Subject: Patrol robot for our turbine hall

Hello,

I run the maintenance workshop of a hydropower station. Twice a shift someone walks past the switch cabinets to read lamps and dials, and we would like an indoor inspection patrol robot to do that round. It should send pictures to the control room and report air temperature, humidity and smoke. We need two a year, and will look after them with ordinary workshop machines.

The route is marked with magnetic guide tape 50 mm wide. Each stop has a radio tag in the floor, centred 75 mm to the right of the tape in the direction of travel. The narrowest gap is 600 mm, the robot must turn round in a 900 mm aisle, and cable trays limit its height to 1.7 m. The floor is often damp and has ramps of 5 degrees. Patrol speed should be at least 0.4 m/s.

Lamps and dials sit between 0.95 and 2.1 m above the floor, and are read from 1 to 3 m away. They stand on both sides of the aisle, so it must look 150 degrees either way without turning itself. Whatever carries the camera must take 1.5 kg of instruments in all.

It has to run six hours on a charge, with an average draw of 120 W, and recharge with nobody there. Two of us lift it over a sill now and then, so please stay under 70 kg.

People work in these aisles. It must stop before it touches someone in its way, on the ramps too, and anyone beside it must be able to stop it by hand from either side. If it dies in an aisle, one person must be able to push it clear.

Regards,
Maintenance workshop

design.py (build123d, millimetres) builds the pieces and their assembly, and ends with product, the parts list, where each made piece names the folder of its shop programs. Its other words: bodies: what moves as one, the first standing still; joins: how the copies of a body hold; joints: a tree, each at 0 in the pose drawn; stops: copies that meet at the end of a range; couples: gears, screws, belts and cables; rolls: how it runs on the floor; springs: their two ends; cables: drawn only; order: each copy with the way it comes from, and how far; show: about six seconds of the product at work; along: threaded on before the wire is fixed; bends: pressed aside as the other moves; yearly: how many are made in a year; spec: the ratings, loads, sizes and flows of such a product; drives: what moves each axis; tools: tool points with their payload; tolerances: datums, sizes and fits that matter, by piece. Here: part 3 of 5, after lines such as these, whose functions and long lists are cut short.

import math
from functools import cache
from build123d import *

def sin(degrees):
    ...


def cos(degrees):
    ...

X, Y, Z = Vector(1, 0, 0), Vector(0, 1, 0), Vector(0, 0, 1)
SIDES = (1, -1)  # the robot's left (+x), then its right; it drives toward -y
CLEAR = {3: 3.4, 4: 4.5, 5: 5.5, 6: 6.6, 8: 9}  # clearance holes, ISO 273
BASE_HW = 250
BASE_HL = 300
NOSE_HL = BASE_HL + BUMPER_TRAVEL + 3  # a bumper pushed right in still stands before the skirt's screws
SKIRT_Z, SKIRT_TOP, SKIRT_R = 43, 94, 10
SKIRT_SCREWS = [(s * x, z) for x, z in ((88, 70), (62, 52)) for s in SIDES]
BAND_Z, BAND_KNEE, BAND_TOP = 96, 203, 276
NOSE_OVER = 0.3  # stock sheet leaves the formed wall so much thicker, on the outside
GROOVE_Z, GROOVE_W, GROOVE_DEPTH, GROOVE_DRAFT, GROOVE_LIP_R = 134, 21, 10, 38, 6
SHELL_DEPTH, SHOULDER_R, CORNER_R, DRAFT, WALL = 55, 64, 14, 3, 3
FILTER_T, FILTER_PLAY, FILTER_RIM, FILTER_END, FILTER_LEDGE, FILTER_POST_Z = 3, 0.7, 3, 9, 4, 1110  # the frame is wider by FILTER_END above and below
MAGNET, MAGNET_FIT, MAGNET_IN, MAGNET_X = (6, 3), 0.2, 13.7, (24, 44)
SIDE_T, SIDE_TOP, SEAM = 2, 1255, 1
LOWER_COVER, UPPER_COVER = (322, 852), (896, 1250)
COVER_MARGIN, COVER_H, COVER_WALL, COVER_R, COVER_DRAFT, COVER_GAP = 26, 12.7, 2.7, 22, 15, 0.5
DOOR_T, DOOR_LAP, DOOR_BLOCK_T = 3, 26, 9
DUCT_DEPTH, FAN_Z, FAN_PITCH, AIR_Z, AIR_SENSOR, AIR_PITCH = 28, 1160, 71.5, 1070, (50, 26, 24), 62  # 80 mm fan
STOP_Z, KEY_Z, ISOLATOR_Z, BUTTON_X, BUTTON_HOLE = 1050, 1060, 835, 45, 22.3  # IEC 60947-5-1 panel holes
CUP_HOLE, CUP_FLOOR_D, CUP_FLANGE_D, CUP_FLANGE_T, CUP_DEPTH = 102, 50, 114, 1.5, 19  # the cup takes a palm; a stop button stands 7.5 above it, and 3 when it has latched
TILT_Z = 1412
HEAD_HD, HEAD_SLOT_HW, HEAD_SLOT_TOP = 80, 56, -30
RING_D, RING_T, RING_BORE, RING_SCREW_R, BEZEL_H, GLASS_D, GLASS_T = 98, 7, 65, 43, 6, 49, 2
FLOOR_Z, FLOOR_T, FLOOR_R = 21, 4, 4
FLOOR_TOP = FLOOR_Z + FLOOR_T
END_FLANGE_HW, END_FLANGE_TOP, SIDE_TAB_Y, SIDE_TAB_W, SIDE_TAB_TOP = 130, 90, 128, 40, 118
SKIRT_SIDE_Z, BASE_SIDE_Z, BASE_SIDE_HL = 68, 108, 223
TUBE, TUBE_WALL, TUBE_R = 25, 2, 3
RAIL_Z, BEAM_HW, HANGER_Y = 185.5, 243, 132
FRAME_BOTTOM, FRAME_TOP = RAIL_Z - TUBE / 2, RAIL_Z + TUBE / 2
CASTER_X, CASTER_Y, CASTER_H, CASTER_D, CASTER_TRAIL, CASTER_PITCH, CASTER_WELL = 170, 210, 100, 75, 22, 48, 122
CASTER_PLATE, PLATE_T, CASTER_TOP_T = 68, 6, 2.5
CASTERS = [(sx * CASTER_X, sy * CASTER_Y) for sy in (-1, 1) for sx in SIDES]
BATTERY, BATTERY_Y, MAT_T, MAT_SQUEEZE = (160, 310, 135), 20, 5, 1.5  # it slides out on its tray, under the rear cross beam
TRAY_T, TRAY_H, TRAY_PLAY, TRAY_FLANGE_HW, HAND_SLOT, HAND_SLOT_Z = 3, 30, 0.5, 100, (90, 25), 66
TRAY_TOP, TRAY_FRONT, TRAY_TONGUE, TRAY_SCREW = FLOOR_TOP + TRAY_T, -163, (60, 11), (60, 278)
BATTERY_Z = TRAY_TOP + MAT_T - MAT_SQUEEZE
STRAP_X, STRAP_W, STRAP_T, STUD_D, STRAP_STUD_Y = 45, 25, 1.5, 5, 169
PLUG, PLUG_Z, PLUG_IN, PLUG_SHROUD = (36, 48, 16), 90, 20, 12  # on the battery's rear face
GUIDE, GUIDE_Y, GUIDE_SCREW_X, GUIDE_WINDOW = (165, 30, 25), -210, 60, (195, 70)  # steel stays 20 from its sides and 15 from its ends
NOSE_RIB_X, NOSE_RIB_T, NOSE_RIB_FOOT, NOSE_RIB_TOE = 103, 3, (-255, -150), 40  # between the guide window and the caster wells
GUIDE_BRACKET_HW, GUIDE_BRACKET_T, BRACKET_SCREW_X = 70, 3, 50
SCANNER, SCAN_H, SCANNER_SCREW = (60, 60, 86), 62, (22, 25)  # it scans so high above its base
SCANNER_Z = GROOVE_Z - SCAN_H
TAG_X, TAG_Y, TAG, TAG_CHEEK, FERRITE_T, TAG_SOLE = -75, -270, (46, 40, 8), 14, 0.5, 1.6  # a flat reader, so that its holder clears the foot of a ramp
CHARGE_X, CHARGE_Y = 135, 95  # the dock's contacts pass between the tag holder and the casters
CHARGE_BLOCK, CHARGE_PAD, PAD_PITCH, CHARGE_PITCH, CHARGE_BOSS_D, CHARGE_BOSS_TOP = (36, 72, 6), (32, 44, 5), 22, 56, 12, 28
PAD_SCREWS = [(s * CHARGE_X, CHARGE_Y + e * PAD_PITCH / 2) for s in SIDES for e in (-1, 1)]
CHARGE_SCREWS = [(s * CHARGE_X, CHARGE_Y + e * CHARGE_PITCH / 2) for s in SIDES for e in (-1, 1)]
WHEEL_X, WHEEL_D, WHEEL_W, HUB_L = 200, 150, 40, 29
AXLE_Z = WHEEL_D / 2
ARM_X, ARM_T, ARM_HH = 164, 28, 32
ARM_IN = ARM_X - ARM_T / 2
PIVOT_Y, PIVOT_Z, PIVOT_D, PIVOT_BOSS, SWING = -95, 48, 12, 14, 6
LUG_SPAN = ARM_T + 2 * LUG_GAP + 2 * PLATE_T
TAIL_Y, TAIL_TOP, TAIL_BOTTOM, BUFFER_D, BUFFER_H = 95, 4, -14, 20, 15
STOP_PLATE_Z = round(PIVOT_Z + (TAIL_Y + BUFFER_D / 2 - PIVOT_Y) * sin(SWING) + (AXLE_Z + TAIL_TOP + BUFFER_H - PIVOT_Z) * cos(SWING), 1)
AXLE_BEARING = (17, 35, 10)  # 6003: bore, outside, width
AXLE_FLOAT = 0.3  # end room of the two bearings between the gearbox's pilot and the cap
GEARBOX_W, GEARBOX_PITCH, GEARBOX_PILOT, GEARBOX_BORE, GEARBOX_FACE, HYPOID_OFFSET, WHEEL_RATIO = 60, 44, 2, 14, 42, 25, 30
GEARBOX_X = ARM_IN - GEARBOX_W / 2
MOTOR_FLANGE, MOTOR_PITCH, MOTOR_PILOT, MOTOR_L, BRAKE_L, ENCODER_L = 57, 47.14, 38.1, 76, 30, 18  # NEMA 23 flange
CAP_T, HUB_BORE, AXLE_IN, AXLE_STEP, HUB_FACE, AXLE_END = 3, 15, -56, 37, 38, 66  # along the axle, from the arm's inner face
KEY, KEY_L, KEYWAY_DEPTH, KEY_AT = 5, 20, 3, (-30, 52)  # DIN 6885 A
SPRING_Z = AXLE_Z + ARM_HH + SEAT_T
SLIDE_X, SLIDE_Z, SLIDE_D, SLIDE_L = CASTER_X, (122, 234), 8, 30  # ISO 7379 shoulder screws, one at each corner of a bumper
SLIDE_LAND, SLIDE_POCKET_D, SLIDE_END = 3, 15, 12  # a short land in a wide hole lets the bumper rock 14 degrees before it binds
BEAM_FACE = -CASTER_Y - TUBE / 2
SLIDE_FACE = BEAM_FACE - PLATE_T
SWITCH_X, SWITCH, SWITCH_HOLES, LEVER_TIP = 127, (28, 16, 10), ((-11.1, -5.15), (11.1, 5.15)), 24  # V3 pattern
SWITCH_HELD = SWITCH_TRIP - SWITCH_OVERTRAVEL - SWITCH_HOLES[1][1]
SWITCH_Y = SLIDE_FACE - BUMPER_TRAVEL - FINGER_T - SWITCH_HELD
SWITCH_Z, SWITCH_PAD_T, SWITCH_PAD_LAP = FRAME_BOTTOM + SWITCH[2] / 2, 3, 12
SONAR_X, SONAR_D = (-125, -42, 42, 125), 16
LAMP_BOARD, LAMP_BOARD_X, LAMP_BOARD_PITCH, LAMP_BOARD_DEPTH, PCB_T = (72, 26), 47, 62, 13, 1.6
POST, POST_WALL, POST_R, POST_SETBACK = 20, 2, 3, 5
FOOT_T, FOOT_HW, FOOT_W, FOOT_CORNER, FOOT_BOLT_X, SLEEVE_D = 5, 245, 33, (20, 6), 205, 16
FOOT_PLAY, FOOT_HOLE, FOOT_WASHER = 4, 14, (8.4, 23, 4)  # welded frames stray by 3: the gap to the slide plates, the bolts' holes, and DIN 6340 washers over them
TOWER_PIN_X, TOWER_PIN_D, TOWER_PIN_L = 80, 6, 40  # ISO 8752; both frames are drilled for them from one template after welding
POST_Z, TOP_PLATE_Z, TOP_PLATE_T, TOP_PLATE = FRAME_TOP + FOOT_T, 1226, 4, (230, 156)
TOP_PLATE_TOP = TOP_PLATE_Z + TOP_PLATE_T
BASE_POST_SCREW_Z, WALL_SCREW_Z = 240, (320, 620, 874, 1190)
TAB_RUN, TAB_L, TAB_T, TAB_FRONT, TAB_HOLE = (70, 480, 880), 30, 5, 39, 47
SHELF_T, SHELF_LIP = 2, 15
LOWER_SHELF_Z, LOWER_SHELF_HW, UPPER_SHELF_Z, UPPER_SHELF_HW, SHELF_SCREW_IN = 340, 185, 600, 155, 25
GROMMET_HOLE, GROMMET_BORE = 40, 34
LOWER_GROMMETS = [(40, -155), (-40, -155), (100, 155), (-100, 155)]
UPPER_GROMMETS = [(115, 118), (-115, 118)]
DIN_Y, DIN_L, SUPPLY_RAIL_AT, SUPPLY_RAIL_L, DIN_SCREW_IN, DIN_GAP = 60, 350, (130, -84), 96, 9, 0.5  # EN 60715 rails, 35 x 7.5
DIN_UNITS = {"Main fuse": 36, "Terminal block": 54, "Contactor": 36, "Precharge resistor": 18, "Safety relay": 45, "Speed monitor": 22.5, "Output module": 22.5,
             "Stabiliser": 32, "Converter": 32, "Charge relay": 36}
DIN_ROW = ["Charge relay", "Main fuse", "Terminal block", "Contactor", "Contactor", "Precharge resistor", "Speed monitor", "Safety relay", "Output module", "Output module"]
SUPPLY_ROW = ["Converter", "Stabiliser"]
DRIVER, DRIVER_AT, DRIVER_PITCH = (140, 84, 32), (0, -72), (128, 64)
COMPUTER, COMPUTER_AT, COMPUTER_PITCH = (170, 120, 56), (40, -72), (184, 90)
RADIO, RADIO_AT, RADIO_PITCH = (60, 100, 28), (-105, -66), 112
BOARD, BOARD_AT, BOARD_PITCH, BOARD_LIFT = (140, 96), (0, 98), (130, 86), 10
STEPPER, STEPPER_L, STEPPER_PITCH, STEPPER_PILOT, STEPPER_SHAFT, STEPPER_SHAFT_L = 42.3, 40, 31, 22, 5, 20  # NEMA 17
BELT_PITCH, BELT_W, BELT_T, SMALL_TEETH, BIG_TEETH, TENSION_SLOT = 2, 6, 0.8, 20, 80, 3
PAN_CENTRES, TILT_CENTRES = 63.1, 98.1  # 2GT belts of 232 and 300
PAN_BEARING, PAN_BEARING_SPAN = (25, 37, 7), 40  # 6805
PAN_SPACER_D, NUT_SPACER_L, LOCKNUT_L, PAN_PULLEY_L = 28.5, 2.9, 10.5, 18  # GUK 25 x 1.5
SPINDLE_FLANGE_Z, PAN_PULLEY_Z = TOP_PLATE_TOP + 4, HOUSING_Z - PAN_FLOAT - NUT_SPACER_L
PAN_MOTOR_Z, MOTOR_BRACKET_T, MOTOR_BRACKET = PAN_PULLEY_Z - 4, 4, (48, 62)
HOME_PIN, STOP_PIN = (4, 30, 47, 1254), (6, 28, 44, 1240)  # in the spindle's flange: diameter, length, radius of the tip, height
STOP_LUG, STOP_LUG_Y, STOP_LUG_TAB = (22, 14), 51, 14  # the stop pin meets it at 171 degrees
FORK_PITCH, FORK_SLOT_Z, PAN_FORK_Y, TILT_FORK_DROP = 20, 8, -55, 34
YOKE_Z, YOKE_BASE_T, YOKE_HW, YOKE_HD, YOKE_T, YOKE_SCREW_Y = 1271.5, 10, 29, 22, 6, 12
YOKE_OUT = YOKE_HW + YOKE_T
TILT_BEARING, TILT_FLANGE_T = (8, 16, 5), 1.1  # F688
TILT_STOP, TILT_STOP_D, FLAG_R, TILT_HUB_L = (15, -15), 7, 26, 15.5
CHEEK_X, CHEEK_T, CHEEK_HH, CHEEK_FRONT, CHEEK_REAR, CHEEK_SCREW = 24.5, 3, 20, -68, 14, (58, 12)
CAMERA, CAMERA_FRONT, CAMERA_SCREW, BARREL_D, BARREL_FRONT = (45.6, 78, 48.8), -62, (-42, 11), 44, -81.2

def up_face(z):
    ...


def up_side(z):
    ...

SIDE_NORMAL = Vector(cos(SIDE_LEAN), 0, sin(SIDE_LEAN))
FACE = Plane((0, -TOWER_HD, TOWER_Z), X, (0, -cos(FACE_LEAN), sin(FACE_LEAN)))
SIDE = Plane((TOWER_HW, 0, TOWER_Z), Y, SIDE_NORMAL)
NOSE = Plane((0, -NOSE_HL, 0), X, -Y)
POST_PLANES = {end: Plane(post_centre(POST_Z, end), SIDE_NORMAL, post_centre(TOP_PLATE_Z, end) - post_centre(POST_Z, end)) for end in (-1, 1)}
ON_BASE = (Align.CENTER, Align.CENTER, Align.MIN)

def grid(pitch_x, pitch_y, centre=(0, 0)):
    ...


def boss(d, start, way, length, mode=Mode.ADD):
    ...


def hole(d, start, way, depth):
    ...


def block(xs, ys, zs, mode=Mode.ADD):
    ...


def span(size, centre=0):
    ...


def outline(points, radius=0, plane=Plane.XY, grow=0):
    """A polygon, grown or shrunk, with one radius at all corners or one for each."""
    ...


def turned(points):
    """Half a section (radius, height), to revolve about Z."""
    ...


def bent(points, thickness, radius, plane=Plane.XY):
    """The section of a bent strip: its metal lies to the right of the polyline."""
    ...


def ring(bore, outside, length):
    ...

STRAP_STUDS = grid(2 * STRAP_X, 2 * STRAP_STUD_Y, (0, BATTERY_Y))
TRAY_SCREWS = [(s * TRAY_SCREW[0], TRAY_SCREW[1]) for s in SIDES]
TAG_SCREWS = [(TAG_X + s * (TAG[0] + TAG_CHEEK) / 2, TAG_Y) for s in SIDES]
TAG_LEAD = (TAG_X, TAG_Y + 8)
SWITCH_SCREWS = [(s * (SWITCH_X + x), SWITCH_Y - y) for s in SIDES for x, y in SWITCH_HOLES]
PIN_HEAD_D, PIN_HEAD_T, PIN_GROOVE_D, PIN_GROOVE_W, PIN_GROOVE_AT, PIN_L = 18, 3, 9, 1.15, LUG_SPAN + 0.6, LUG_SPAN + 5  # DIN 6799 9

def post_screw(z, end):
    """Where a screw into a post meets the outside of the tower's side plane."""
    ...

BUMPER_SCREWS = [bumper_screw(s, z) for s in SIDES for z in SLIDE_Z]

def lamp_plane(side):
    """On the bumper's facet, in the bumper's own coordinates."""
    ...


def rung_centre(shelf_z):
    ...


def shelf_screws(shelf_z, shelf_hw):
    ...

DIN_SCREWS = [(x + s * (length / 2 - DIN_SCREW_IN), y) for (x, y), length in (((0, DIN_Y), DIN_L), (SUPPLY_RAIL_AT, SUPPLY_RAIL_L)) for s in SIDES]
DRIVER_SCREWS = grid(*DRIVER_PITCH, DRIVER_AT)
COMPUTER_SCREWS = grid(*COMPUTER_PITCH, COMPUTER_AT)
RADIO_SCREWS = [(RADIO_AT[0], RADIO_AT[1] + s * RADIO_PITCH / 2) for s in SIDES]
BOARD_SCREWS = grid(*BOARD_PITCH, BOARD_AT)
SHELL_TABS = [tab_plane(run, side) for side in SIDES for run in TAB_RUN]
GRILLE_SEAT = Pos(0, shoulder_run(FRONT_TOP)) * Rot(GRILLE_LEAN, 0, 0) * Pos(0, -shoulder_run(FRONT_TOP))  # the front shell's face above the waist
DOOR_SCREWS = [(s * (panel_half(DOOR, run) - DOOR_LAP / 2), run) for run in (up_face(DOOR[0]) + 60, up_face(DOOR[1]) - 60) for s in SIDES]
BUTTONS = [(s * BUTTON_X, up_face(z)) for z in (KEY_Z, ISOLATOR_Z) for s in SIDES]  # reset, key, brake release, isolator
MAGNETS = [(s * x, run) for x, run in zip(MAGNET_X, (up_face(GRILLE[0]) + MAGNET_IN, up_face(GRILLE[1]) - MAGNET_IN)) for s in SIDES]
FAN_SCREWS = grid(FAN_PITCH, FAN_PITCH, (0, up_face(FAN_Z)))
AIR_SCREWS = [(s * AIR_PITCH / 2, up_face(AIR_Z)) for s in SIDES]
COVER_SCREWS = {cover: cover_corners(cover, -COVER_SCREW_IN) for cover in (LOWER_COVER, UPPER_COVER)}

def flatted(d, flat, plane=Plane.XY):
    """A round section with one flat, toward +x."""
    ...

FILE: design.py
LUG_T, LUG_BARREL = 0.8, (11, 0, 12)


def cable_lug():
    with BuildPart() as part:
        with BuildSketch():
            Circle(5)
            Rectangle(LUG_BARREL[0], 6, align=(Align.MIN, Align.CENTER))
            Circle(2.65, mode=Mode.SUBTRACT)
        extrude(amount=LUG_T)
        boss(6.4, (*LUG_BARREL[:2], 0), Z, LUG_BARREL[2])
    return part.part


def dowel(d, length):
    with BuildPart() as part:
        Cylinder(d / 2, length, align=ON_BASE)
        chamfer(edges().filter_by(GeomType.CIRCLE), d / 10)
    return part.part


def spring_pin(d, length):
    with BuildPart() as part:
        Cylinder(d / 2, length, align=ON_BASE)
        chamfer(edges().filter_by(GeomType.CIRCLE), d / 8)
        Hole(0.3 * d)
        block((0, d), span(0.6), (0, length), Mode.SUBTRACT)
    return part.part


def magnet():
    with BuildPart() as part:
        Cylinder(MAGNET[0] / 2, MAGNET[1], align=ON_BASE)
        chamfer(edges().filter_by(GeomType.CIRCLE), 0.2)
    return part.part


def e_clip():
    with BuildPart() as part:
        with BuildSketch():
            Circle(9.25)
            Circle(PIN_GROOVE_D / 2, mode=Mode.SUBTRACT)
            Rectangle(10, 7.6, align=(Align.MIN, Align.CENTER), mode=Mode.SUBTRACT)
        extrude(amount=1.1)
    return part.part


def parallel_key():
    with BuildPart() as part:
        with BuildSketch():
            SlotOverall(KEY_L, KEY)
        extrude(amount=KEY)
    return part.part


def bearing_rings(bore, outside, width, flange=0):
    split_at = bore + 0.32 * (outside - bore)
    with BuildPart() as outer:
        Cylinder(outside / 2, width, align=ON_BASE)
        if flange:
            boss(outside + 2, (0, 0, width), -Z, flange)
        Hole(split_at / 2 + 0.25)
    return ring(bore, split_at, width), outer.part


def locknut():
    with BuildPart() as part:
        Cylinder(19, LOCKNUT_L, align=ON_BASE)
        Hole(PAN_BEARING[0] / 2)
        with PolarLocations(19, 4):
            Box(4, 5, 2 * LOCKNUT_L, mode=Mode.SUBTRACT)
    return part.part


def rubber_buffer():
    with BuildPart() as part:
        Cylinder(BUFFER_D / 2, BUFFER_H, align=ON_BASE)
        boss(6, (0, 0, 0), -Z, 8)
    return part.part


def grommet():
    bore, neck, lip = GROMMET_BORE / 2, GROMMET_HOLE / 2, GROMMET_HOLE / 2 + 3
    with BuildPart() as part:
        revolve(turned([(bore, -2), (lip, -2), (lip, 0), (neck, 0), (neck, SHELF_T), (lip, SHELF_T), (lip, SHELF_T + 2), (bore, SHELF_T + 2)]), Axis.Z)
    return part.part


def cable_holder():
    """Its foot sticks to a post, whose axis is the origin; four leads run through its eye."""
    foot = -POST / 2
    with BuildPart() as part:
        with BuildSketch():
            add(outline([(-15, -45), (-1, -45), (-1, foot - 2), (7, foot - 2), (7, foot), (-15, foot)], [4, 4, 1, 0, 0, 3]))
            add(outline([(-13, -43), (-3, -43), (-3, -15), (-13, -15)], 2), mode=Mode.SUBTRACT)
        extrude(amount=12)
    return part.part


# ================================================================ bought units
def caster_top():
    with BuildPart() as part:
        with BuildSketch(Plane.XY.offset(CASTER_H)):
            RectangleRounded(CASTER_PLATE - 4, CASTER_PLATE - 4, 6)
            with GridLocations(CASTER_PITCH, CASTER_PITCH, 2, 2):
                Circle(CLEAR[6] / 2, mode=Mode.SUBTRACT)
        extrude(amount=-CASTER_TOP_T)
        revolve(turned([(0, 82), (12, 82), (12, 85.95), (6, 85.95), (6, 92), (22, 92), (22, CASTER_H - 1), (0, CASTER_H - 1)]), Axis.Z)
    return part.part


def caster_fork():
    axle = (CASTER_TRAIL, CASTER_D / 2)
    with BuildPart() as part:
        boss(46, (0, 0, 86), Z, 6)
        leg = [(axle[0] - 9, 28), (axle[0] + 9, 28), (axle[0] + 9, 60), (15, 88), (-15, 88)]
        for s in SIDES:
            extrude(outline(leg, [7, 7, 10, 0, 0], Plane.YZ.offset(s * 15.5)), 1.5, both=True)
        boss(8, (-19, *axle), X, 38)
        hole(12.1, (0, 0, 86), Z, 6)
    return part.part


def caster_wheel():
    r = CASTER_D / 2
    with BuildPart() as part:
        half = [(4.05, 13.9), (10, 13.9), (10, 5), (26, 5), (28, 12), (r, 12)]
        revolve(outline([(x, -z) for x, z in half] + half[::-1], [0] * 5 + [5, 5] + [0] * 5, Plane.XZ), Axis.Z)
    return part.part


WHEEL_MIDDLE, RIM_R = WHEEL_X - ARM_IN - HUB_FACE, 63


def wheel_hub():
    """z = 0 is the face that meets the spacer; bore 15 H7 with a DIN 6885 keyway."""
    near, far = span(WHEEL_W, WHEEL_MIDDLE)
    with BuildPart() as part:
        revolve(turned([(HUB_BORE / 2, 0), (16, 0), (18, 14), (RIM_R - 4, 14), (RIM_R - 3, near), (RIM_R, near), (RIM_R, far), (RIM_R - 3, far),
                        (RIM_R - 4, 20), (18, 20), (16, HUB_L), (HUB_BORE / 2, HUB_L)]), Axis.Z)
        with PolarLocations(39, 6):
            Hole(11)
        block((0, HUB_BORE / 2 + 2.3), span(KEY), (0, HUB_L), Mode.SUBTRACT)
    return part.part


def tyre():
    near, far = span(WHEEL_W, WHEEL_MIDDLE)
    with BuildPart() as part:
        revolve(outline([(RIM_R, near), (WHEEL_D / 2, near), (WHEEL_D / 2, far), (RIM_R, far)], [0, 5, 5, 0], Plane.XZ), Axis.Z)
    return part.part


GEARBOX_SCREWS = grid(GEARBOX_PITCH, GEARBOX_PITCH)
MOTOR_SCREWS = grid(MOTOR_PITCH, MOTOR_PITCH)
GEARBOX_BEARING_Z, GEARBOX_SEAL_Z = 12, 23


def gearbox_housing():
    """About its hollow output, like the swing arm: x is rearward, y is up. Both faces have the pilot and four M6."""
    with BuildPart() as part:
        case = [(-34, -ARM_HH), (34, -ARM_HH), (34, HYPOID_OFFSET + 17), (-34, HYPOID_OFFSET + 17)]
        extrude(outline(case, 8), GEARBOX_W / 2, both=True)
        with BuildSketch(Plane((-GEARBOX_FACE, HYPOID_OFFSET, 0), Y, X)):
            RectangleRounded(MOTOR_FLANGE, MOTOR_FLANGE, 4)
        extrude(amount=14)
        Cylinder(AXLE_BEARING[1] / 2 - 0.02, GEARBOX_W + 2 * GEARBOX_PILOT)
        Cylinder(22, 20, mode=Mode.SUBTRACT)
        Hole(13)
        hole(MOTOR_PILOT + 0.05, (-GEARBOX_FACE, HYPOID_OFFSET, 0), X, 2)
        hole(18.2, (-GEARBOX_FACE, HYPOID_OFFSET, 0), X, 22.1)
        hole(9.1, (-GEARBOX_FACE, HYPOID_OFFSET, 0), X, GEARBOX_FACE + 26.1)
        for s in SIDES:
            hole(37, (0, 0, s * GEARBOX_BEARING_Z), s * Z, 7)
            hole(32, (0, 0, s * GEARBOX_SEAL_Z), s * Z, 4)
            for x, y in GEARBOX_SCREWS:
                hole(6, (x, y, s * GEARBOX_W / 2), -s * Z, 12)
        for y, z in MOTOR_SCREWS:
            hole(4, (-GEARBOX_FACE, HYPOID_OFFSET + y, z), X, 9)
    return part.part


def gearbox_output():
    with BuildPart() as part:
        Cylinder(12.48, GEARBOX_W + 1)
        Cylinder(20, 2 * GEARBOX_BEARING_Z - 4.2)
        Hole(GEARBOX_BORE / 2)
        block((0, GEARBOX_BORE / 2 + 2.3), span(KEY), span(2 * GEARBOX_W), Mode.SUBTRACT)
    return part.part


def gearbox_input():
    """Along the motor's axis, from the motor's flange."""
    with BuildPart() as part:
        boss(18.1, (0, 0, 3), Z, 19)
        boss(9, (0, 0, 22), Z, GEARBOX_FACE + 4)
        extrude(flatted(8, 3.5), 20, mode=Mode.SUBTRACT)
    return part.part


LEAD_BOSS = {"motor": (-MOTOR_L + 14, 34), "brake": (-MOTOR_L - BRAKE_L / 2, 30), "encoder": (-MOTOR_L - BRAKE_L - ENCODER_L / 2, 25)}


def wheel_motor():
    with BuildPart() as part:
        with BuildSketch():
            RectangleRounded(MOTOR_FLANGE, MOTOR_FLANGE, 4)
            with Locations(*MOTOR_SCREWS):
                Circle(CLEAR[4] / 2, mode=Mode.SUBTRACT)
        extrude(amount=-6)
        boss(MOTOR_PILOT, (0, 0, 0), Z, 1.6)
        boss(MOTOR_FLANGE - 1, (0, 0, 0), -Z, MOTOR_L)
        boss(12, (0, 0, LEAD_BOSS["motor"][0]), Y, LEAD_BOSS["motor"][1])
        hole(29, (0, 0, -14), -Z, 50)
        Hole(4.03)
    return part.part


def motor_rotor():
    """Shaft, magnets, brake disc and code disc."""
    with BuildPart() as part:
        extrude(flatted(8, 3.5, Plane.XY.offset(2)), 18)
        boss(8, (0, 0, 2), -Z, MOTOR_L + BRAKE_L + ENCODER_L - 2)
        boss(28, (0, 0, -14.05), -Z, 49.9)
        boss(40, (0, 0, -MOTOR_L - 5), -Z, 3)
        boss(28, (0, 0, -MOTOR_L - BRAKE_L - 7), -Z, 1)
    return part.part


RELEASE_X, RELEASE_H, RELEASE_LEVER, RELEASE_POST = 14, 52, -MOTOR_L - BRAKE_L + 4, -MOTOR_L - 3


def motor_brake():
    """With the lever of its hand release, and the post on which the Bowden cable's sheath bears."""
    with BuildPart() as part:
        for along in (RELEASE_LEVER, RELEASE_POST):
            block(span(10, RELEASE_X), (0, RELEASE_H + 5), span(3, along))
        boss(2, (RELEASE_X, RELEASE_H, RELEASE_LEVER), Z, RELEASE_POST - RELEASE_LEVER)
        boss(52, (0, 0, -MOTOR_L), -Z, BRAKE_L)
        boss(8, (0, 0, LEAD_BOSS["brake"][0]), Y, LEAD_BOSS["brake"][1])
        hole(42, (0, 0, -MOTOR_L - 4.8), -Z, 3.4)
        hole(9, (0, 0, -MOTOR_L), -Z, BRAKE_L)
    return part.part


def motor_encoder():
    with BuildPart() as part:
        boss(40, (0, 0, -MOTOR_L - BRAKE_L), -Z, ENCODER_L)
        boss(8, (0, 0, LEAD_BOSS["encoder"][0]), Y, LEAD_BOSS["encoder"][1])
        hole(32, (0, 0, -MOTOR_L - BRAKE_L), -Z, ENCODER_L - 2)
    return part.part


SOCKET_FLOOR = BATTERY[1] / 2 + PLUG_SHROUD - PLUG_IN


def battery():
    """Its only terminals lie deep in the shrouded socket at its rear."""
    width, _, height = PLUG
    with BuildPart() as part:
        with BuildSketch():
            RectangleRounded(*BATTERY[:2], 8)
        extrude(amount=BATTERY[2])
        fillet(faces().sort_by(Axis.Z)[-1].edges(), 4)
        block(span(width + 8), (SOCKET_FLOOR, SOCKET_FLOOR + PLUG_IN), span(height + 8, PLUG_Z))
        block(span(width + 0.2), (SOCKET_FLOOR, SOCKET_FLOOR + PLUG_IN), span(height + 0.2, PLUG_Z), Mode.SUBTRACT)
        block(span(width + 2), (SOCKET_FLOOR + 10, SOCKET_FLOOR + 15.1), span(8, PLUG_Z), Mode.SUBTRACT)
    return part.part


def battery_plug():
    """A latch on each side catches in the socket."""
    width, length, height = PLUG
    with BuildPart() as part:
        block(span(width), (0, length), span(height))
        extrude(outline([(-width / 2, 11), (width / 2, 11), (width / 2 + 0.6, 15), (-width / 2 - 0.6, 15)]), 3, both=True)
    return part.part


def scanner():
    """z = 0 is its base; two M4 in its back."""
    width, depth, height = SCANNER
    body = SCAN_H - 14
    with BuildPart() as part:
        with BuildSketch():
            RectangleRounded(width, depth, 5)
        extrude(amount=body)
        revolve(turned([(0, body), (22, body), (27, height - 8), (27, height - 2), (25, height), (0, height)]), Axis.Z)
        for s in SIDES:
            hole(4, (s * SCANNER_SCREW[0], depth / 2, SCANNER_SCREW[1]), -Y, 8)
    return part.part


def guide_sensor():
    with BuildPart() as part:
        with BuildSketch():
            RectangleRounded(*GUIDE[:2], 3)
        extrude(amount=GUIDE[2])
        for s in SIDES:
            hole(4, (s * GUIDE_SCREW_X, 0, GUIDE[2]), -Z, 9)
    return part.part


def tag_reader():
    with BuildPart() as part:
        with BuildSketch():
            RectangleRounded(*TAG[:2], 2)
        extrude(amount=TAG[2])
        boss(CHARGE_BOSS_D, (TAG_LEAD[0] - TAG_X, TAG_LEAD[1] - TAG_Y, TAG[2]), Z, 8)
    return part.part


def ferrite_sheet():
    with BuildPart() as part:
        with BuildSketch():
            RectangleRounded(*TAG[:2], 2)
            with Locations((TAG_LEAD[0] - TAG_X, TAG_LEAD[1] - TAG_Y)):
                Circle(CHARGE_BOSS_D / 2 + 0.3, mode=Mode.SUBTRACT)
        extrude(amount=FERRITE_T)
    return part.part


SONAR_L = 22


def sonar():
    """Its rubber collar has a barb that catches behind the bumper's wall."""
    r, catch = SONAR_D / 2, -WALL - 0.1
    with BuildPart() as part:
        revolve(turned([(0, -SONAR_L), (r, -SONAR_L), (r, catch - 3), (r + 0.7, catch), (r, catch), (r, 0), (9.5, 0),
                        (9, 1.5), (7, 1.5), (7, 1), (0, 1)]), Axis.Z)
    return part.part


def bumper_switch():
    with BuildPart() as part:
        with BuildSketch():
            RectangleRounded(*SWITCH[:2], 2)
            with Locations(*SWITCH_HOLES):
                Circle(1.6, mode=Mode.SUBTRACT)
        extrude(amount=SWITCH[2])
        add(switch_lever(), mode=Mode.SUBTRACT)
    return part.part


def switch_lever():
    """Rooted in the switch's case, and lying as the bumper's finger holds it down."""
    with BuildPart() as part:
        extrude(bent([(-7, 0), (-7, 0.4 - SWITCH_HELD), (LEVER_TIP, -SWITCH_HELD)], 0.4, 0.5, Plane.XY.offset(3)), 4)
    return part.part


def din_rail(length):
    with BuildPart() as part:
        hat = [(-17.5, 7.5), (-12.5, 7.5), (-12.5, 1), (12.5, 1), (12.5, 7.5), (17.5, 7.5)]
        extrude(bent(hat, 1, 0.8, Plane.YZ), length / 2, both=True)
        with GridLocations(length - 2 * DIN_SCREW_IN, 0, 2, 1):
            Hole(CLEAR[5] / 2)
    return part.part


DIN_HL, DIN_SHOULDER, DIN_TOP = 42, 45, 66


def din_unit(name):
    """Clips over the rail, whose top is z = 0; its terminals face up, on the front and rear shoulders."""
    width = DIN_UNITS[name]
    half = [(17.55, 0), (17.55, -1.05), (16.9, -1.05), (18.2, -4), (DIN_HL, -4), (DIN_HL, DIN_SHOULDER), (22.5, DIN_SHOULDER), (22.5, DIN_TOP)]
    with BuildPart() as part:
        extrude(outline(half + [(-y, z) for y, z in half[::-1]], plane=Plane.YZ), width / 2, both=True)
        with Locations((0, 0, DIN_SHOULDER)), GridLocations(9, 64, int(width // 9), 2):
            Cylinder(2.75, 8, mode=Mode.SUBTRACT)
        if name == "Main fuse":
            block(span(width - 6), (-14, -4), (DIN_TOP, DIN_TOP + 9))
    return part.part


def eared_box(size, holes, hole_d, fins=0):
    """A closed unit on a 3 mm base plate, which reaches out to its screws."""
    width, length, height = size
    with BuildPart() as part:
        with BuildSketch():
            RectangleRounded(max(width, 2 * holes[0][0] + 12), max(length, 2 * holes[0][1] + 12), 3)
            with Locations(*holes):
                Circle(hole_d / 2, mode=Mode.SUBTRACT)
        extrude(amount=3)
        with BuildSketch():
            RectangleRounded(width, length, 3)
        extrude(amount=height)
        if fins:
            with Locations((0, 0, height)), GridLocations((width - 10) / fins, 0, fins, 1):
                Box((width - 10) / fins - 3, length, height / 2.5, mode=Mode.SUBTRACT)
    return part.part


def wheel_driver():
    return eared_box((DRIVER[0] - 24, *DRIVER[1:]), grid(*DRIVER_PITCH), CLEAR[4], 10)


def computer():
    return eared_box(COMPUTER, grid(*COMPUTER_PITCH), CLEAR[4], 16)


def radio():
    with BuildPart() as part:
        add(eared_box(RADIO, [(0, s * RADIO_PITCH / 2) for s in SIDES], CLEAR[4]))
        for s in SIDES:
            boss(9, (s * 18, -38, RADIO[2]), Z, 90)
    return part.part


def air_sensor():
    with BuildPart() as part:
        add(eared_box(AIR_SENSOR, [(s * AIR_PITCH / 2, 0) for s in SIDES], CLEAR[3]))
        with Locations((0, AIR_SENSOR[1] / 2, 14)), GridLocations(6, 0, 6, 1):
            Box(2.5, 4, 12, mode=Mode.SUBTRACT)
    return part.part


FAN_T, GUARD_T = 25, 1.6


def fan():
    with BuildPart() as part:
        with BuildSketch():
            RectangleRounded(80, 80, 4)
            Circle(38, mode=Mode.SUBTRACT)
            with GridLocations(FAN_PITCH, FAN_PITCH, 2, 2):
                Circle(CLEAR[4] / 2, mode=Mode.SUBTRACT)
        extrude(amount=FAN_T)
        Cylinder(16, FAN_T - 3, align=ON_BASE)
        with PolarLocations(27, 4, 45):
            Box(24, 3, 3, align=ON_BASE)
        with Locations((0, 0, 13)), PolarLocations(25, 7):
            Box(22, 20, 1.2, rotation=(35, 0, 0))
    return part.part


def fan_guard():
    with BuildPart() as part:
        with BuildSketch():
            for r in (36, 28, 20, 12):
                Circle(r + GUARD_T / 2)
                Circle(r - GUARD_T / 2, mode=Mode.SUBTRACT)
            for turn in (45, -45):
                Rectangle(FAN_PITCH / cos(45), GUARD_T, rotation=turn)
            with GridLocations(FAN_PITCH, FAN_PITCH, 2, 2):
                Circle(4)
                Circle(CLEAR[4] / 2, mode=Mode.SUBTRACT)
        extrude(amount=GUARD_T)
    return part.part


BUTTON_L = 42


def panel_button(head):
    """22 mm panel control; head: half its section outside the panel."""
    with BuildPart() as part:
        revolve(turned([(0, -BUTTON_L), (10, -BUTTON_L), (10, -16), (11, -16), (11, 0), *head, (0, head[-1][1])]), Axis.Z)
    return part.part


def stop_button():
    return panel_button([(15, 0), (15, 10), (9, 10), (9, 16), (20, 16), (20, 22), (17, 26), (9, 28)])


def reset_button():
    return panel_button([(15, 0), (14, 10), (11.5, 10), (11.5, 8), (11, 8), (11, 11)])


def brake_release():
    """Pulled out and given a quarter turn, it holds both brakes open."""
    with BuildPart() as part:
        add(panel_button([(15, 0), (14, 6), (5, 6), (5, 24)]))
        boss(14, (-28, 0, 26), X, 56)
    return part.part


def key_switch():
    with BuildPart() as part:
        add(panel_button([(15, 0), (14, 10), (9, 10), (9, 14)]))
        block(span(2), span(9), (6, 14), Mode.SUBTRACT)
    return part.part


ISOLATOR_STUD_X, ISOLATOR_L = 11, 44


def isolator():
    """Its body lies behind the panel (z = 0); the threaded neck and the key come through."""
    with BuildPart() as part:
        boss(44, (0, 0, 0), -Z, ISOLATOR_L - 14)
        boss(22, (0, 0, 0), Z, 12)
        extrude(outline([(-6, 12), (6, 12), (10, 20), (10, 34), (-10, 34), (-10, 20)], [0, 0, 4, 4, 4, 4], Plane.XZ), 2.5, both=True)
        for s in SIDES:
            boss(8, (s * ISOLATOR_STUD_X, 0, 0), -Z, ISOLATOR_L)
    return part.part


STEPPER_LEAD = (10, -9, -STEPPER_L - 4)

def stepper():
    with BuildPart() as part:
        with BuildSketch():
            Rectangle(STEPPER, STEPPER)
            chamfer(vertices(), 4)
        extrude(amount=-STEPPER_L)
        boss(STEPPER_PILOT, (0, 0, 0), Z, 2)
        block(span(12, STEPPER_LEAD[0]), (STEPPER_LEAD[1], 3), (-STEPPER_L - 8, -STEPPER_L))
        hole(23, (0, 0, -9), -Z, 22)
        hole(STEPPER_SHAFT + 0.05, (0, 0, 2), -Z, STEPPER_L)
        for x, y in grid(STEPPER_PITCH, STEPPER_PITCH):
            hole(3, (x, y, 0), -Z, 5)
    return part.part


def stepper_rotor():
    with BuildPart() as part:
        extrude(flatted(STEPPER_SHAFT, 2, Plane.XY.offset(5)), STEPPER_SHAFT_L - 5)
        boss(STEPPER_SHAFT, (0, 0, 5), -Z, STEPPER_L + 1)
        boss(22, (0, 0, -9.05), -Z, 21.9)
    return part.part


def tip_radius(teeth):
    return teeth * BELT_PITCH / math.pi / 2 - 0.254  # 2GT


def pulley(teeth, section, teeth_z, set_d, set_z):
    """section: half of the blank; the teeth are 7 wide from teeth_z, and a set screw stands along +x."""
    with BuildPart() as part:
        revolve(turned(section), Axis.Z)
        with BuildSketch(Plane.XY.offset(teeth_z)):
            with PolarLocations(tip_radius(teeth) - 0.15, teeth):
                Circle(0.58)
        extrude(amount=BELT_W + 1, mode=Mode.SUBTRACT)
        hole(set_d, (0, 0, set_z), X, 20)
    return part.part


MOTOR_SET_Z, PAN_SET_Z, TILT_SET_Z, PAN_TEETH_Z, TILT_TEETH_Z = 11, 5.5, 12.5, 10, 1.5


def motor_pulley():
    r, bore = tip_radius(SMALL_TEETH), STEPPER_SHAFT / 2
    return pulley(SMALL_TEETH, [(bore, 0), (8, 0), (8, 1), (r, 1), (r, 8), (7.5, 8), (7.5, 14), (bore, 14)], 1, 3, MOTOR_SET_Z)


def flanged_rim(z):
    r = tip_radius(BIG_TEETH)
    return [(27.5, z - 1), (27.5, z), (r, z), (r, z + 7), (27.5, z + 7), (27.5, z + 8)]


def pan_pulley():
    bore, nose = PAN_BEARING[0] / 2, PAN_SPACER_D / 2
    return pulley(BIG_TEETH, [(bore, 0), (nose, 0), (nose, 2), (18, 2), (18, 9), *flanged_rim(PAN_TEETH_Z), (bore, PAN_PULLEY_L)], PAN_TEETH_Z, 4, PAN_SET_Z)


def tilt_pulley():
    bore = TILT_BEARING[0] / 2
    section = [(bore, 0), (5.25, 0), (5.25, 0.5), *flanged_rim(TILT_TEETH_Z), (9, 9.5), (9, TILT_HUB_L), (bore, TILT_HUB_L)]
    return pulley(BIG_TEETH, section, TILT_TEETH_Z, 4, TILT_SET_Z)


def belt(centres):
    """Round the large pulley at the origin and the small one on +x."""
    with BuildPart() as part:
        for out, mode in ((BELT_T, Mode.ADD), (0, Mode.SUBTRACT)):
            big, small = tip_radius(BIG_TEETH) + out, tip_radius(SMALL_TEETH) + out
            lean = math.degrees(math.asin((big - small) / centres))
            a, b = Vector(big * sin(lean), big * cos(lean)), Vector(centres + small * sin(lean), small * cos(lean))
            with BuildSketch():
                with BuildLine():
                    Line(a, b)
                    ThreePointArc(b, (centres + small, 0), (b.X, -b.Y))
                    Line((b.X, -b.Y), (a.X, -a.Y))
                    ThreePointArc((a.X, -a.Y), (-big, 0), a)
                make_face()
            extrude(amount=BELT_W, mode=mode)
    return part.part


def home_sensor():
    """An optical fork: the flag passes through its slot, on the +y side."""
    with BuildPart() as part:
        with BuildSketch():
            SlotCenterToCenter(FORK_PITCH, 8)
            with GridLocations(FORK_PITCH, 0, 2, 1):
                Circle(CLEAR[3] / 2, mode=Mode.SUBTRACT)
        extrude(amount=3)
        block(span(12), (-6, 14), (0, 15))
        block(span(12), (6, 14), span(6, FORK_SLOT_Z), Mode.SUBTRACT)
    return part.part


CAMERA_SCREWS = [(s, CAMERA_SCREW[0], e * CAMERA_SCREW[1]) for s in SIDES for e in SIDES]


def camera():
    """About the tilt axis, with two tapped bosses on each side."""
    width, length, height = CAMERA
    with BuildPart() as part:
        block(span(width), (CAMERA_FRONT, CAMERA_FRONT + length), span(height))
        fillet(edges().filter_by(Axis.Y), 3)
        boss(BARREL_D, (0, CAMERA_FRONT, 0), -Y, CAMERA_FRONT - BARREL_FRONT)
        hole(BARREL_D - 10, (0, BARREL_FRONT, 0), Y, 3)
        for s, y, z in CAMERA_SCREWS:
            boss(6, (s * CHEEK_X, y, z), -s * X, 3)
            hole(3, (s * CHEEK_X, y, z), -s * X, 6.5)
    return part.part


def lens_window():
    with BuildPart() as part:
        Cylinder(GLASS_D / 2, GLASS_T, align=ON_BASE)
    return part.part


# ================================================================ where each copy stands: left before right, front before rear
def at(origin, z_dir=Z, x_dir=None):
    return Location(Plane(origin=origin, x_dir=x_dir, z_dir=z_dir))


def on(base, points, z=0, way=Z):
    return [base * at((x, y, z), way) for x, y in points]


def both_ends(*places):
    return [end * place for end in ENDS for place in places]


def on_axle(side, along):
    return at((side * (ARM_IN + along), 0, AXLE_Z), side * X, Z)


def on_tilt_axis(side, x):
    return at((side * x, 0, TILT_Z), side * X, Y)


def on_rail(row, x, y):
    """Rail units side by side about a point, from left to right: the name and the middle of each."""
    pitches = [DIN_UNITS[name] + DIN_GAP for name in row]
    return [(name, x + sum(pitches) / 2 - sum(pitches[:k]) - pitches[k] / 2, y) for k, name in enumerate(row)]


WORLD, ENDS = Location(), [Location(), Rot(0, 0, 180)]
FRONT, REAR = both_ends(Location(FACE))
WALLS, NOSES = both_ends(Location(SIDE)), both_ends(Location(NOSE))
INTAKE = FRONT * GRILLE_SEAT
DUCT, CUPS = INTAKE * Pos(0, 0, -WALL - DUCT_DEPTH), [wall * Pos(0, up_side(STOP_Z), COVER_H) for wall in WALLS]
LAMPS = both_ends(*[Location(NOSE) * Location(lamp_plane(s)) for s in SIDES])
LAMP_BOARDS = [lamp * at((s * LAMP_BOARD_X, 0, -LAMP_BOARD_DEPTH - PCB_T), Z, X) for lamp, s in zip(LAMPS, SIDES * 2)]
TABS = both_ends(*[Location(FACE) * Location(tab) for tab in SHELL_TABS])
GEARBOXES = [at((s * GEARBOX_X, 0, AXLE_Z), X, Y) for s in SIDES]
MOTORS = [at((s * GEARBOX_X, -GEARBOX_FACE, AXLE_Z + HYPOID_OFFSET), Y, -X) for s in SIDES]
STEPPERS = [at((PAN_CENTRES, 0, PAN_MOTOR_Z), -Z, -Y), at((YOKE_HW, 0, TILT_Z - TILT_CENTRES), X, Y)]
TILT_HUB_X = YOKE_OUT + TILT_FLANGE_T
MOTOR_PULLEYS = [at((PAN_CENTRES, 0, PAN_PULLEY_Z - PAN_TEETH_Z + 1), -Z, -Y), at((TILT_HUB_X + TILT_TEETH_Z - 1, 0, TILT_Z - TILT_CENTRES), X, Y)]
FORK_STAND = HOME_PIN[3] - FORK_SLOT_Z
FORKS = [at((0, PAN_FORK_Y, FORK_STAND), Z, X), at((-YOKE_OUT, 0, TILT_Z - TILT_FORK_DROP), -X, -Y)]
HEAD, HEAD_FACE = Pos(0, 0, TILT_Z), at((0, -HEAD_HD, TILT_Z), -Y, X)
LOWER_TOP, UPPER_TOP, DIN_Z = LOWER_SHELF_Z + SHELF_T, UPPER_SHELF_Z + SHELF_T, LOWER_SHELF_Z + SHELF_T + 7.5
DIN_SEATS = on_rail(DIN_ROW, 0, DIN_Y) + on_rail(SUPPLY_ROW, *SUPPLY_RAIL_AT)
BOARD_Z = UPPER_SHELF_Z + BOARD_LIFT
COVER_POINTS = COVER_SCREWS[LOWER_COVER] + COVER_SCREWS[UPPER_COVER]
PAD_Z, LUG_Z, TAG_Z = FLOOR_Z - CHARGE_BLOCK[2], CHARGE_BOSS_TOP + 4.7, FLOOR_Z - FERRITE_T - TAG[2]
SHELF_SCREWS = on(WORLD, shelf_screws(LOWER_SHELF_Z, LOWER_SHELF_HW), LOWER_TOP) + on(WORLD, shelf_screws(UPPER_SHELF_Z, UPPER_SHELF_HW), UPPER_TOP)
POST_SCREWS = both_ends(*[at(post_screw(z, end), SIDE_NORMAL) for end in (-1, 1) for z in (BASE_POST_SCREW_Z, *WALL_SCREW_Z)])
BRACKET_SCREWS = [at((s * BRACKET_SCREW_X, BEAM_FACE, RAIL_Z), -Y) for s in SIDES]
SLIDES = both_ends(*[at((s * SLIDE_X, SLIDE_FACE - SLIDE_L, z), -Y) for s in SIDES for z in SLIDE_Z])
SWITCH_PADS = both_ends(*[at((s * SWITCH_X, SWITCH_Y, FRAME_BOTTOM - SWITCH_PAD_T * (s < 0)), -s * Z, s * X) for s in SIDES])
BUMPER_SEATS = [nose * Location(seat) for nose in NOSES for seat in BUMPER_SCREWS]

PLACES = {
    "Floor plate": [Pos(0, 0, FLOOR_Z)],
    "Pivot lug": [at((s * ARM_X + dx, PIVOT_Y, PIVOT_Z), X, Y) for s in SIDES for dx in (-LUG_SPAN / 2, LUG_SPAN / 2 - PLATE_T)],
    "Hanger": [Pos(s * ARM_X, e * HANGER_Y, FLOOR_TOP) for s in SIDES for e in (-1, 1)],
    "Stop plate": [Pos(s * ARM_X, HANGER_Y - TUBE / 2, STOP_PLATE_Z) for s in SIDES],
    "Side rail": [Pos(s * ARM_X, 0, RAIL_Z) for s in SIDES],
    "Cross beam": both_ends(Pos(0, -CASTER_Y, RAIL_Z)),
    "Nose rib": [at((s * NOSE_RIB_X - NOSE_RIB_T / 2, 0, 0), X, Y) for s in SIDES],
    "Crush sleeve": both_ends(*[Pos(s * FOOT_BOLT_X, -CASTER_Y, FRAME_BOTTOM) for s in SIDES]),
    "Switch pad": SWITCH_PADS,
    "Slide plate": both_ends(*[at((s * SLIDE_X, BEAM_FACE, 0), -Y, X) for s in SIDES]),
    "Tray keeper": [at((0, TRAY_FRONT - TRAY_PLAY, FLOOR_TOP), -Y, X)],
    "Caster leg": [at((x, y, CASTER_H + PLATE_T), Z, X if y < 0 else -X) for x, y in CASTERS],
    "Caster plate": on(WORLD, CASTERS, CASTER_H),
    "Caster top": [Pos(x, y) for x, y in CASTERS],
    "Caster fork": [Pos(x, y) for x, y in CASTERS],
    "Caster wheel": [at((x, y + CASTER_TRAIL, CASTER_D / 2), X) for x, y in CASTERS],
    "Caster screw": [p for c in CASTERS for p in on(WORLD, grid(CASTER_PITCH, CASTER_PITCH, c), CASTER_H - CASTER_TOP_T, -Z)],
    "Swing arm": [at((s * ARM_X, 0, AXLE_Z), X, Y) for s in SIDES],
    "Pivot bush": [at((s * ARM_X - e * ARM_T / 2, PIVOT_Y, PIVOT_Z), e * X) for s in SIDES for e in SIDES],
    "Pivot pin": [at((s * (ARM_X + LUG_SPAN / 2), PIVOT_Y, PIVOT_Z), -s * X) for s in SIDES],
    "Pivot clip": [at((s * (ARM_X + LUG_SPAN / 2 - PIN_GROOVE_AT), PIVOT_Y, PIVOT_Z), -s * X, -Z) for s in SIDES],
    "Buffer": [at((s * ARM_X, TAIL_Y, AXLE_Z + z), way) for s in SIDES for z, way in ((TAIL_TOP, Z), (TAIL_BOTTOM, -Z))],
    "Spring seat": [at((s * ARM_X, 0, z), way) for s in SIDES for z, way in ((AXLE_Z + ARM_HH, Z), (FRAME_BOTTOM, -Z))],
    "Seat stud": [Pos(s * ARM_X, 0, AXLE_Z + ARM_HH + 9) for s in SIDES],
    "Seat screw": [Pos(s * ARM_X, 0, FRAME_BOTTOM + TUBE_WALL) for s in SIDES],
    "Wheel spring": [Pos(s * ARM_X, 0, SPRING_Z) for s in SIDES],
    "Axle": [on_axle(s, 0) for s in SIDES],
    "Axle bearing inner": [on_axle(s, z) for s in SIDES for z in (GEARBOX_PILOT + AXLE_FLOAT, ARM_T - AXLE_BEARING[2])],
    "Axle key": [at((s * (ARM_IN + z), 0, AXLE_Z + d / 2 - KEYWAY_DEPTH), Z, X) for s in SIDES for d, z in zip((GEARBOX_BORE, HUB_BORE), KEY_AT)],
    "Bearing cap": [on_axle(s, ARM_T) for s in SIDES],
    "Gearbox screw": [p for s in SIDES for p in on(on_axle(s, ARM_T + CAP_T), GEARBOX_SCREWS)],
    "Gearbox": GEARBOXES,
    "Gearbox output": [on_axle(s, -GEARBOX_W / 2) for s in SIDES],
    "Gearbox input": MOTORS,
    "Gearbox bearing": [box * at((0, 0, s * GEARBOX_BEARING_Z), s * Z) for box in GEARBOXES for s in SIDES],
    "Gearbox seal": [box * at((0, 0, s * GEARBOX_SEAL_Z), s * Z) for box in GEARBOXES for s in SIDES],
    "Wheel motor": MOTORS, "Motor rotor": MOTORS, "Motor brake": MOTORS, "Motor encoder": MOTORS,
    "Motor screw": [p for motor in MOTORS for p in on(motor, MOTOR_SCREWS, -6, -Z)],
    "Wheel spacer": [on_axle(s, ARM_T) for s in SIDES],
    "Wheel": [on_axle(s, HUB_FACE) for s in SIDES],
    "Wheel washer": [on_axle(s, HUB_FACE + HUB_L) for s in SIDES],
    "Wheel screw": [on_axle(s, HUB_FACE + HUB_L + 2) for s in SIDES],
    "Battery tray": [Pos(0, 0, FLOOR_TOP)],
    "Tray screw": on(WORLD, TRAY_SCREWS, TRAY_TOP),
    "Tray nut": on(WORLD, TRAY_SCREWS, FLOOR_Z, -Z),
    "Skirt nut": [at((x, BASE_HL - SIDE_T - TRAY_T, z), -Y) for x, z in SKIRT_SCREWS],
    "Battery mat": [Pos(s * STRAP_X, BATTERY_Y, TRAY_TOP) for s in SIDES],
    "Battery": [Pos(0, BATTERY_Y, BATTERY_Z)],
    "Battery plug": [Pos(0, BATTERY_Y + SOCKET_FLOOR, BATTERY_Z + PLUG_Z)],
    "Battery strap": [Pos(s * STRAP_X, BATTERY_Y, TRAY_TOP) for s in SIDES],
    "Strap stud": on(WORLD, STRAP_STUDS, FLOOR_TOP),
    "Strap nut": on(WORLD, STRAP_STUDS, TRAY_TOP + STRAP_T),
    "Guide sensor": [Pos(0, GUIDE_Y, FLOOR_Z)],
    "Guide bracket": [WORLD],
    "Scanner": [Pos(0, BEAM_FACE - GUIDE_BRACKET_T - SCANNER[1] / 2, SCANNER_Z)],
    "Guide screw": [Pos(s * GUIDE_SCREW_X, GUIDE_Y, FLOOR_Z + GUIDE[2] + GUIDE_BRACKET_T) for s in SIDES],
    "Scanner screw": [at((s * SCANNER_SCREW[0], BEAM_FACE, SCANNER_Z + SCANNER_SCREW[1]), Y) for s in SIDES],
    "Bracket screw": [seat * Pos(0, 0, GUIDE_BRACKET_T) for seat in BRACKET_SCREWS],
    "Tag reader": [Pos(TAG_X, TAG_Y, TAG_Z)],
    "Ferrite sheet": [Pos(TAG_X, TAG_Y, FLOOR_Z - FERRITE_T)],
    "Tag holder": [Pos(TAG_X, TAG_Y, TAG_Z - TAG_SOLE)],
    "Underside screw": on(WORLD, TAG_SCREWS, FLOOR_Z - 8, -Z) + on(WORLD, CHARGE_SCREWS, PAD_Z + CHARGE_BLOCK[2] / 2, -Z),
    "Charge block": [Pos(s * CHARGE_X, CHARGE_Y, PAD_Z) for s in SIDES],
    "Charge pad": [at((s * CHARGE_X, CHARGE_Y, PAD_Z), -Z, X) for s in SIDES],
    "Pad screw": on(WORLD, PAD_SCREWS, PAD_Z - CHARGE_PAD[2], -Z),
    "Thin nut": on(WORLD, PAD_SCREWS, PAD_Z),
    "Pad nut": on(WORLD, PAD_SCREWS, CHARGE_BOSS_TOP) + on(WORLD, PAD_SCREWS[::2], LUG_Z + LUG_T),
    "Cable lug": [at((x, y, LUG_Z), Z, -s * X) for (x, y), s in zip(PAD_SCREWS[::2], SIDES)],
    "Skirt": both_ends(Pos(0, 0, SKIRT_Z)),
    "Skirt screw": both_ends(*[at((x, -BASE_HL, z), -Y) for x, z in SKIRT_SCREWS], *[at((s * BASE_HW, -SIDE_TAB_Y, SKIRT_SIDE_Z), s * X) for s in SIDES]),
    "Base side": both_ends(Pos(BASE_HW, 0, BAND_Z)),
    "Base side screw": both_ends(*[at((BASE_HW, e * SIDE_TAB_Y, BASE_SIDE_Z), X) for e in (-1, 1)]),
    "Bumper": NOSES[:1], "Rear bumper": NOSES[1:], "Bumper block": NOSES, "Right bumper block": NOSES,
    "Bumper insert": [seat * Pos(0, 0, -WALL) for seat in BUMPER_SEATS],
    "Bumper screw": [seat * Pos(0, 0, NOSE_OVER) for seat in BUMPER_SEATS],
    "Slide screw": SLIDES,
    "Bumper spring": [slide * at((0, 0, -SLIDE_LAND), -Z) for slide in SLIDES],
    "Bumper switch": both_ends(*[at((s * SWITCH_X, SWITCH_Y, FRAME_BOTTOM + SWITCH[2] * (s > 0)), -s * Z, s * X) for s in SIDES]),
    "Nut plate": [Pos(0, 0, -SWITCH_PAD_T) * pad for pad in SWITCH_PADS],
    "Switch screw": both_ends(*on(WORLD, SWITCH_SCREWS, FRAME_BOTTOM + SWITCH[2])),
    "Sonar": [at((x, NOSE_HL - GROOVE_DEPTH, GROOVE_Z), Y) for x in SONAR_X],
    "Left lens": LAMPS[0::2], "Right lens": LAMPS[1::2], "Lamp board": LAMP_BOARDS,
    "Lamp screw": [p for board in LAMP_BOARDS for p in on(board, [(s * LAMP_BOARD_PITCH / 2, 0) for s in SIDES], 0, -Z)],
    "Tower foot": both_ends(Pos(0, -CASTER_Y, FRAME_TOP)),
    "Tower pin": both_ends(Pos(TOWER_PIN_X, -CASTER_Y, FRAME_BOTTOM)),
    "Foot washer": on(WORLD, grid(2 * FOOT_BOLT_X, 2 * CASTER_Y), POST_Z),
    "Foot bolt": on(WORLD, grid(2 * FOOT_BOLT_X, 2 * CASTER_Y), POST_Z + FOOT_WASHER[2]),
    "Post A": both_ends(Location(POST_PLANES[-1])),
    "Post B": both_ends(Location(POST_PLANES[1])),
    "Cable holder": both_ends(*[Location(POST_PLANES[1]) * Pos(0, 0, along) for along in (170, 310)]),
    "Lower rung": both_ends(Pos(0, *tuple(rung_centre(LOWER_SHELF_Z))[1:])),
    "Upper rung": both_ends(Pos(0, *tuple(rung_centre(UPPER_SHELF_Z))[1:])),
    "Top plate": [Pos(0, 0, TOP_PLATE_Z)],
    "Stop lug": [at((-PLATE_T / 2, STOP_LUG_Y, TOP_PLATE_TOP), X, Y)],
    "Motor bracket": [Pos(PAN_CENTRES, 0, PAN_MOTOR_Z - MOTOR_BRACKET_T)],
    "Rivet nut": [p * Pos(0, 0, -SIDE_T) for p in POST_SCREWS] + [p * Pos(0, 0, -SHELF_T) for p in SHELF_SCREWS] + BRACKET_SCREWS,
    "Shell tab": [tab * Pos(0, 0, -TAB_T) for tab in TABS],
    "Shell screw": [tab * Pos(0, 0, WALL) for tab in TABS],
    "Lower shelf": [Pos(0, 0, LOWER_SHELF_Z)],
    "Upper shelf": [Pos(0, 0, UPPER_SHELF_Z)],
    "Shelf screw": SHELF_SCREWS,
    "Grommet": on(WORLD, LOWER_GROMMETS, LOWER_SHELF_Z) + on(WORLD, UPPER_GROMMETS, UPPER_SHELF_Z),
    "Shelf nut": on(WORLD, DIN_SCREWS + DRIVER_SCREWS, LOWER_SHELF_Z, -Z) + on(WORLD, COMPUTER_SCREWS + RADIO_SCREWS, UPPER_SHELF_Z, -Z),
    "Unit screw": on(WORLD, DIN_SCREWS, LOWER_TOP + 1) + on(WORLD, DRIVER_SCREWS, LOWER_TOP + 3) + on(WORLD, COMPUTER_SCREWS + RADIO_SCREWS, UPPER_TOP + 3),
    "Mounting rail": [Pos(0, DIN_Y, LOWER_TOP)],
    "Supply rail": [Pos(*SUPPLY_RAIL_AT, LOWER_TOP)],
    **{name: [Pos(x, y, DIN_Z) for unit, x, y in DIN_SEATS if unit == name] for name in DIN_UNITS},
    "Wheel driver": [Pos(*DRIVER_AT, LOWER_TOP)],
    "Computer": [Pos(*COMPUTER_AT, UPPER_TOP)],
    "Radio": [Pos(*RADIO_AT, UPPER_TOP)],
    "Board standoff": on(WORLD, BOARD_SCREWS, UPPER_SHELF_Z),
    "Controller board": [Pos(*BOARD_AT, BOARD_Z)],
    "Board screw": on(WORLD, BOARD_SCREWS, BOARD_Z + PCB_T),
    "Air duct": [DUCT],
    "Air sensor": [DUCT * Pos(0, up_face(AIR_Z), -3)],
    "Air sensor insert": on(DUCT, AIR_SCREWS, 0, -Z),
    "Sensor screw": on(DUCT, AIR_SCREWS, -3, -Z) + [p for fork in FORKS for p in on(fork, [(s * FORK_PITCH / 2, 0) for s in SIDES], 3)],
    "Front shell": [FRONT], "Front panel": [FRONT], "Grille": [INTAKE], "Filter frame": [INTAKE * Pos(0, 0, -FILTER_T)], "Filter mat": [INTAKE * Pos(0, 0, -FILTER_T)],
    "Magnet": on(INTAKE, MAGNETS, -FILTER_T) + on(INTAKE, MAGNETS, -FILTER_T, -Z),
    "Rear shell": [REAR], "Door": [REAR],
    "Door block": on(REAR, DOOR_SCREWS, -WALL - DOOR_BLOCK_T),
    "Door insert": on(REAR, DOOR_SCREWS, -WALL),
    "Door screw": on(REAR, DOOR_SCREWS, DOOR_T),
    "Fan": [DUCT * Pos(0, up_face(FAN_Z), -FAN_T)],
    "Fan guard": [DUCT * Pos(0, up_face(FAN_Z), -FAN_T - GUARD_T)],
    "Fan screw": on(DUCT, FAN_SCREWS, -FAN_T - GUARD_T, -Z), "Fan insert": on(DUCT, FAN_SCREWS, 0, -Z),
    "Reset button": on(REAR, BUTTONS[:1]), "Key switch": on(REAR, BUTTONS[1:2]), "Brake release": on(REAR, BUTTONS[2:3]), "Isolator": on(REAR, BUTTONS[3:], -WALL),
    "Button cup": CUPS, "Stop button": [cup * Pos(0, 0, -CUP_DEPTH) for cup in CUPS],
    "Button nut": on(REAR, BUTTONS[:3], -WALL, -Z) + on(REAR, BUTTONS[3:]) + [cup * at((0, 0, -CUP_DEPTH - WALL), -Z) for cup in CUPS],
    "Side wall": [wall * Pos(0, 0, -SIDE_T) for wall in WALLS],
    "Wall screw": POST_SCREWS,
    "Cover standoff": [p for wall in WALLS for p in on(wall, COVER_POINTS, -SIDE_T)],
    "Lower cover": WALLS, "Upper cover": WALLS,
    "Cover screw": [p for wall in WALLS for p in on(wall, COVER_POINTS, COVER_H)],
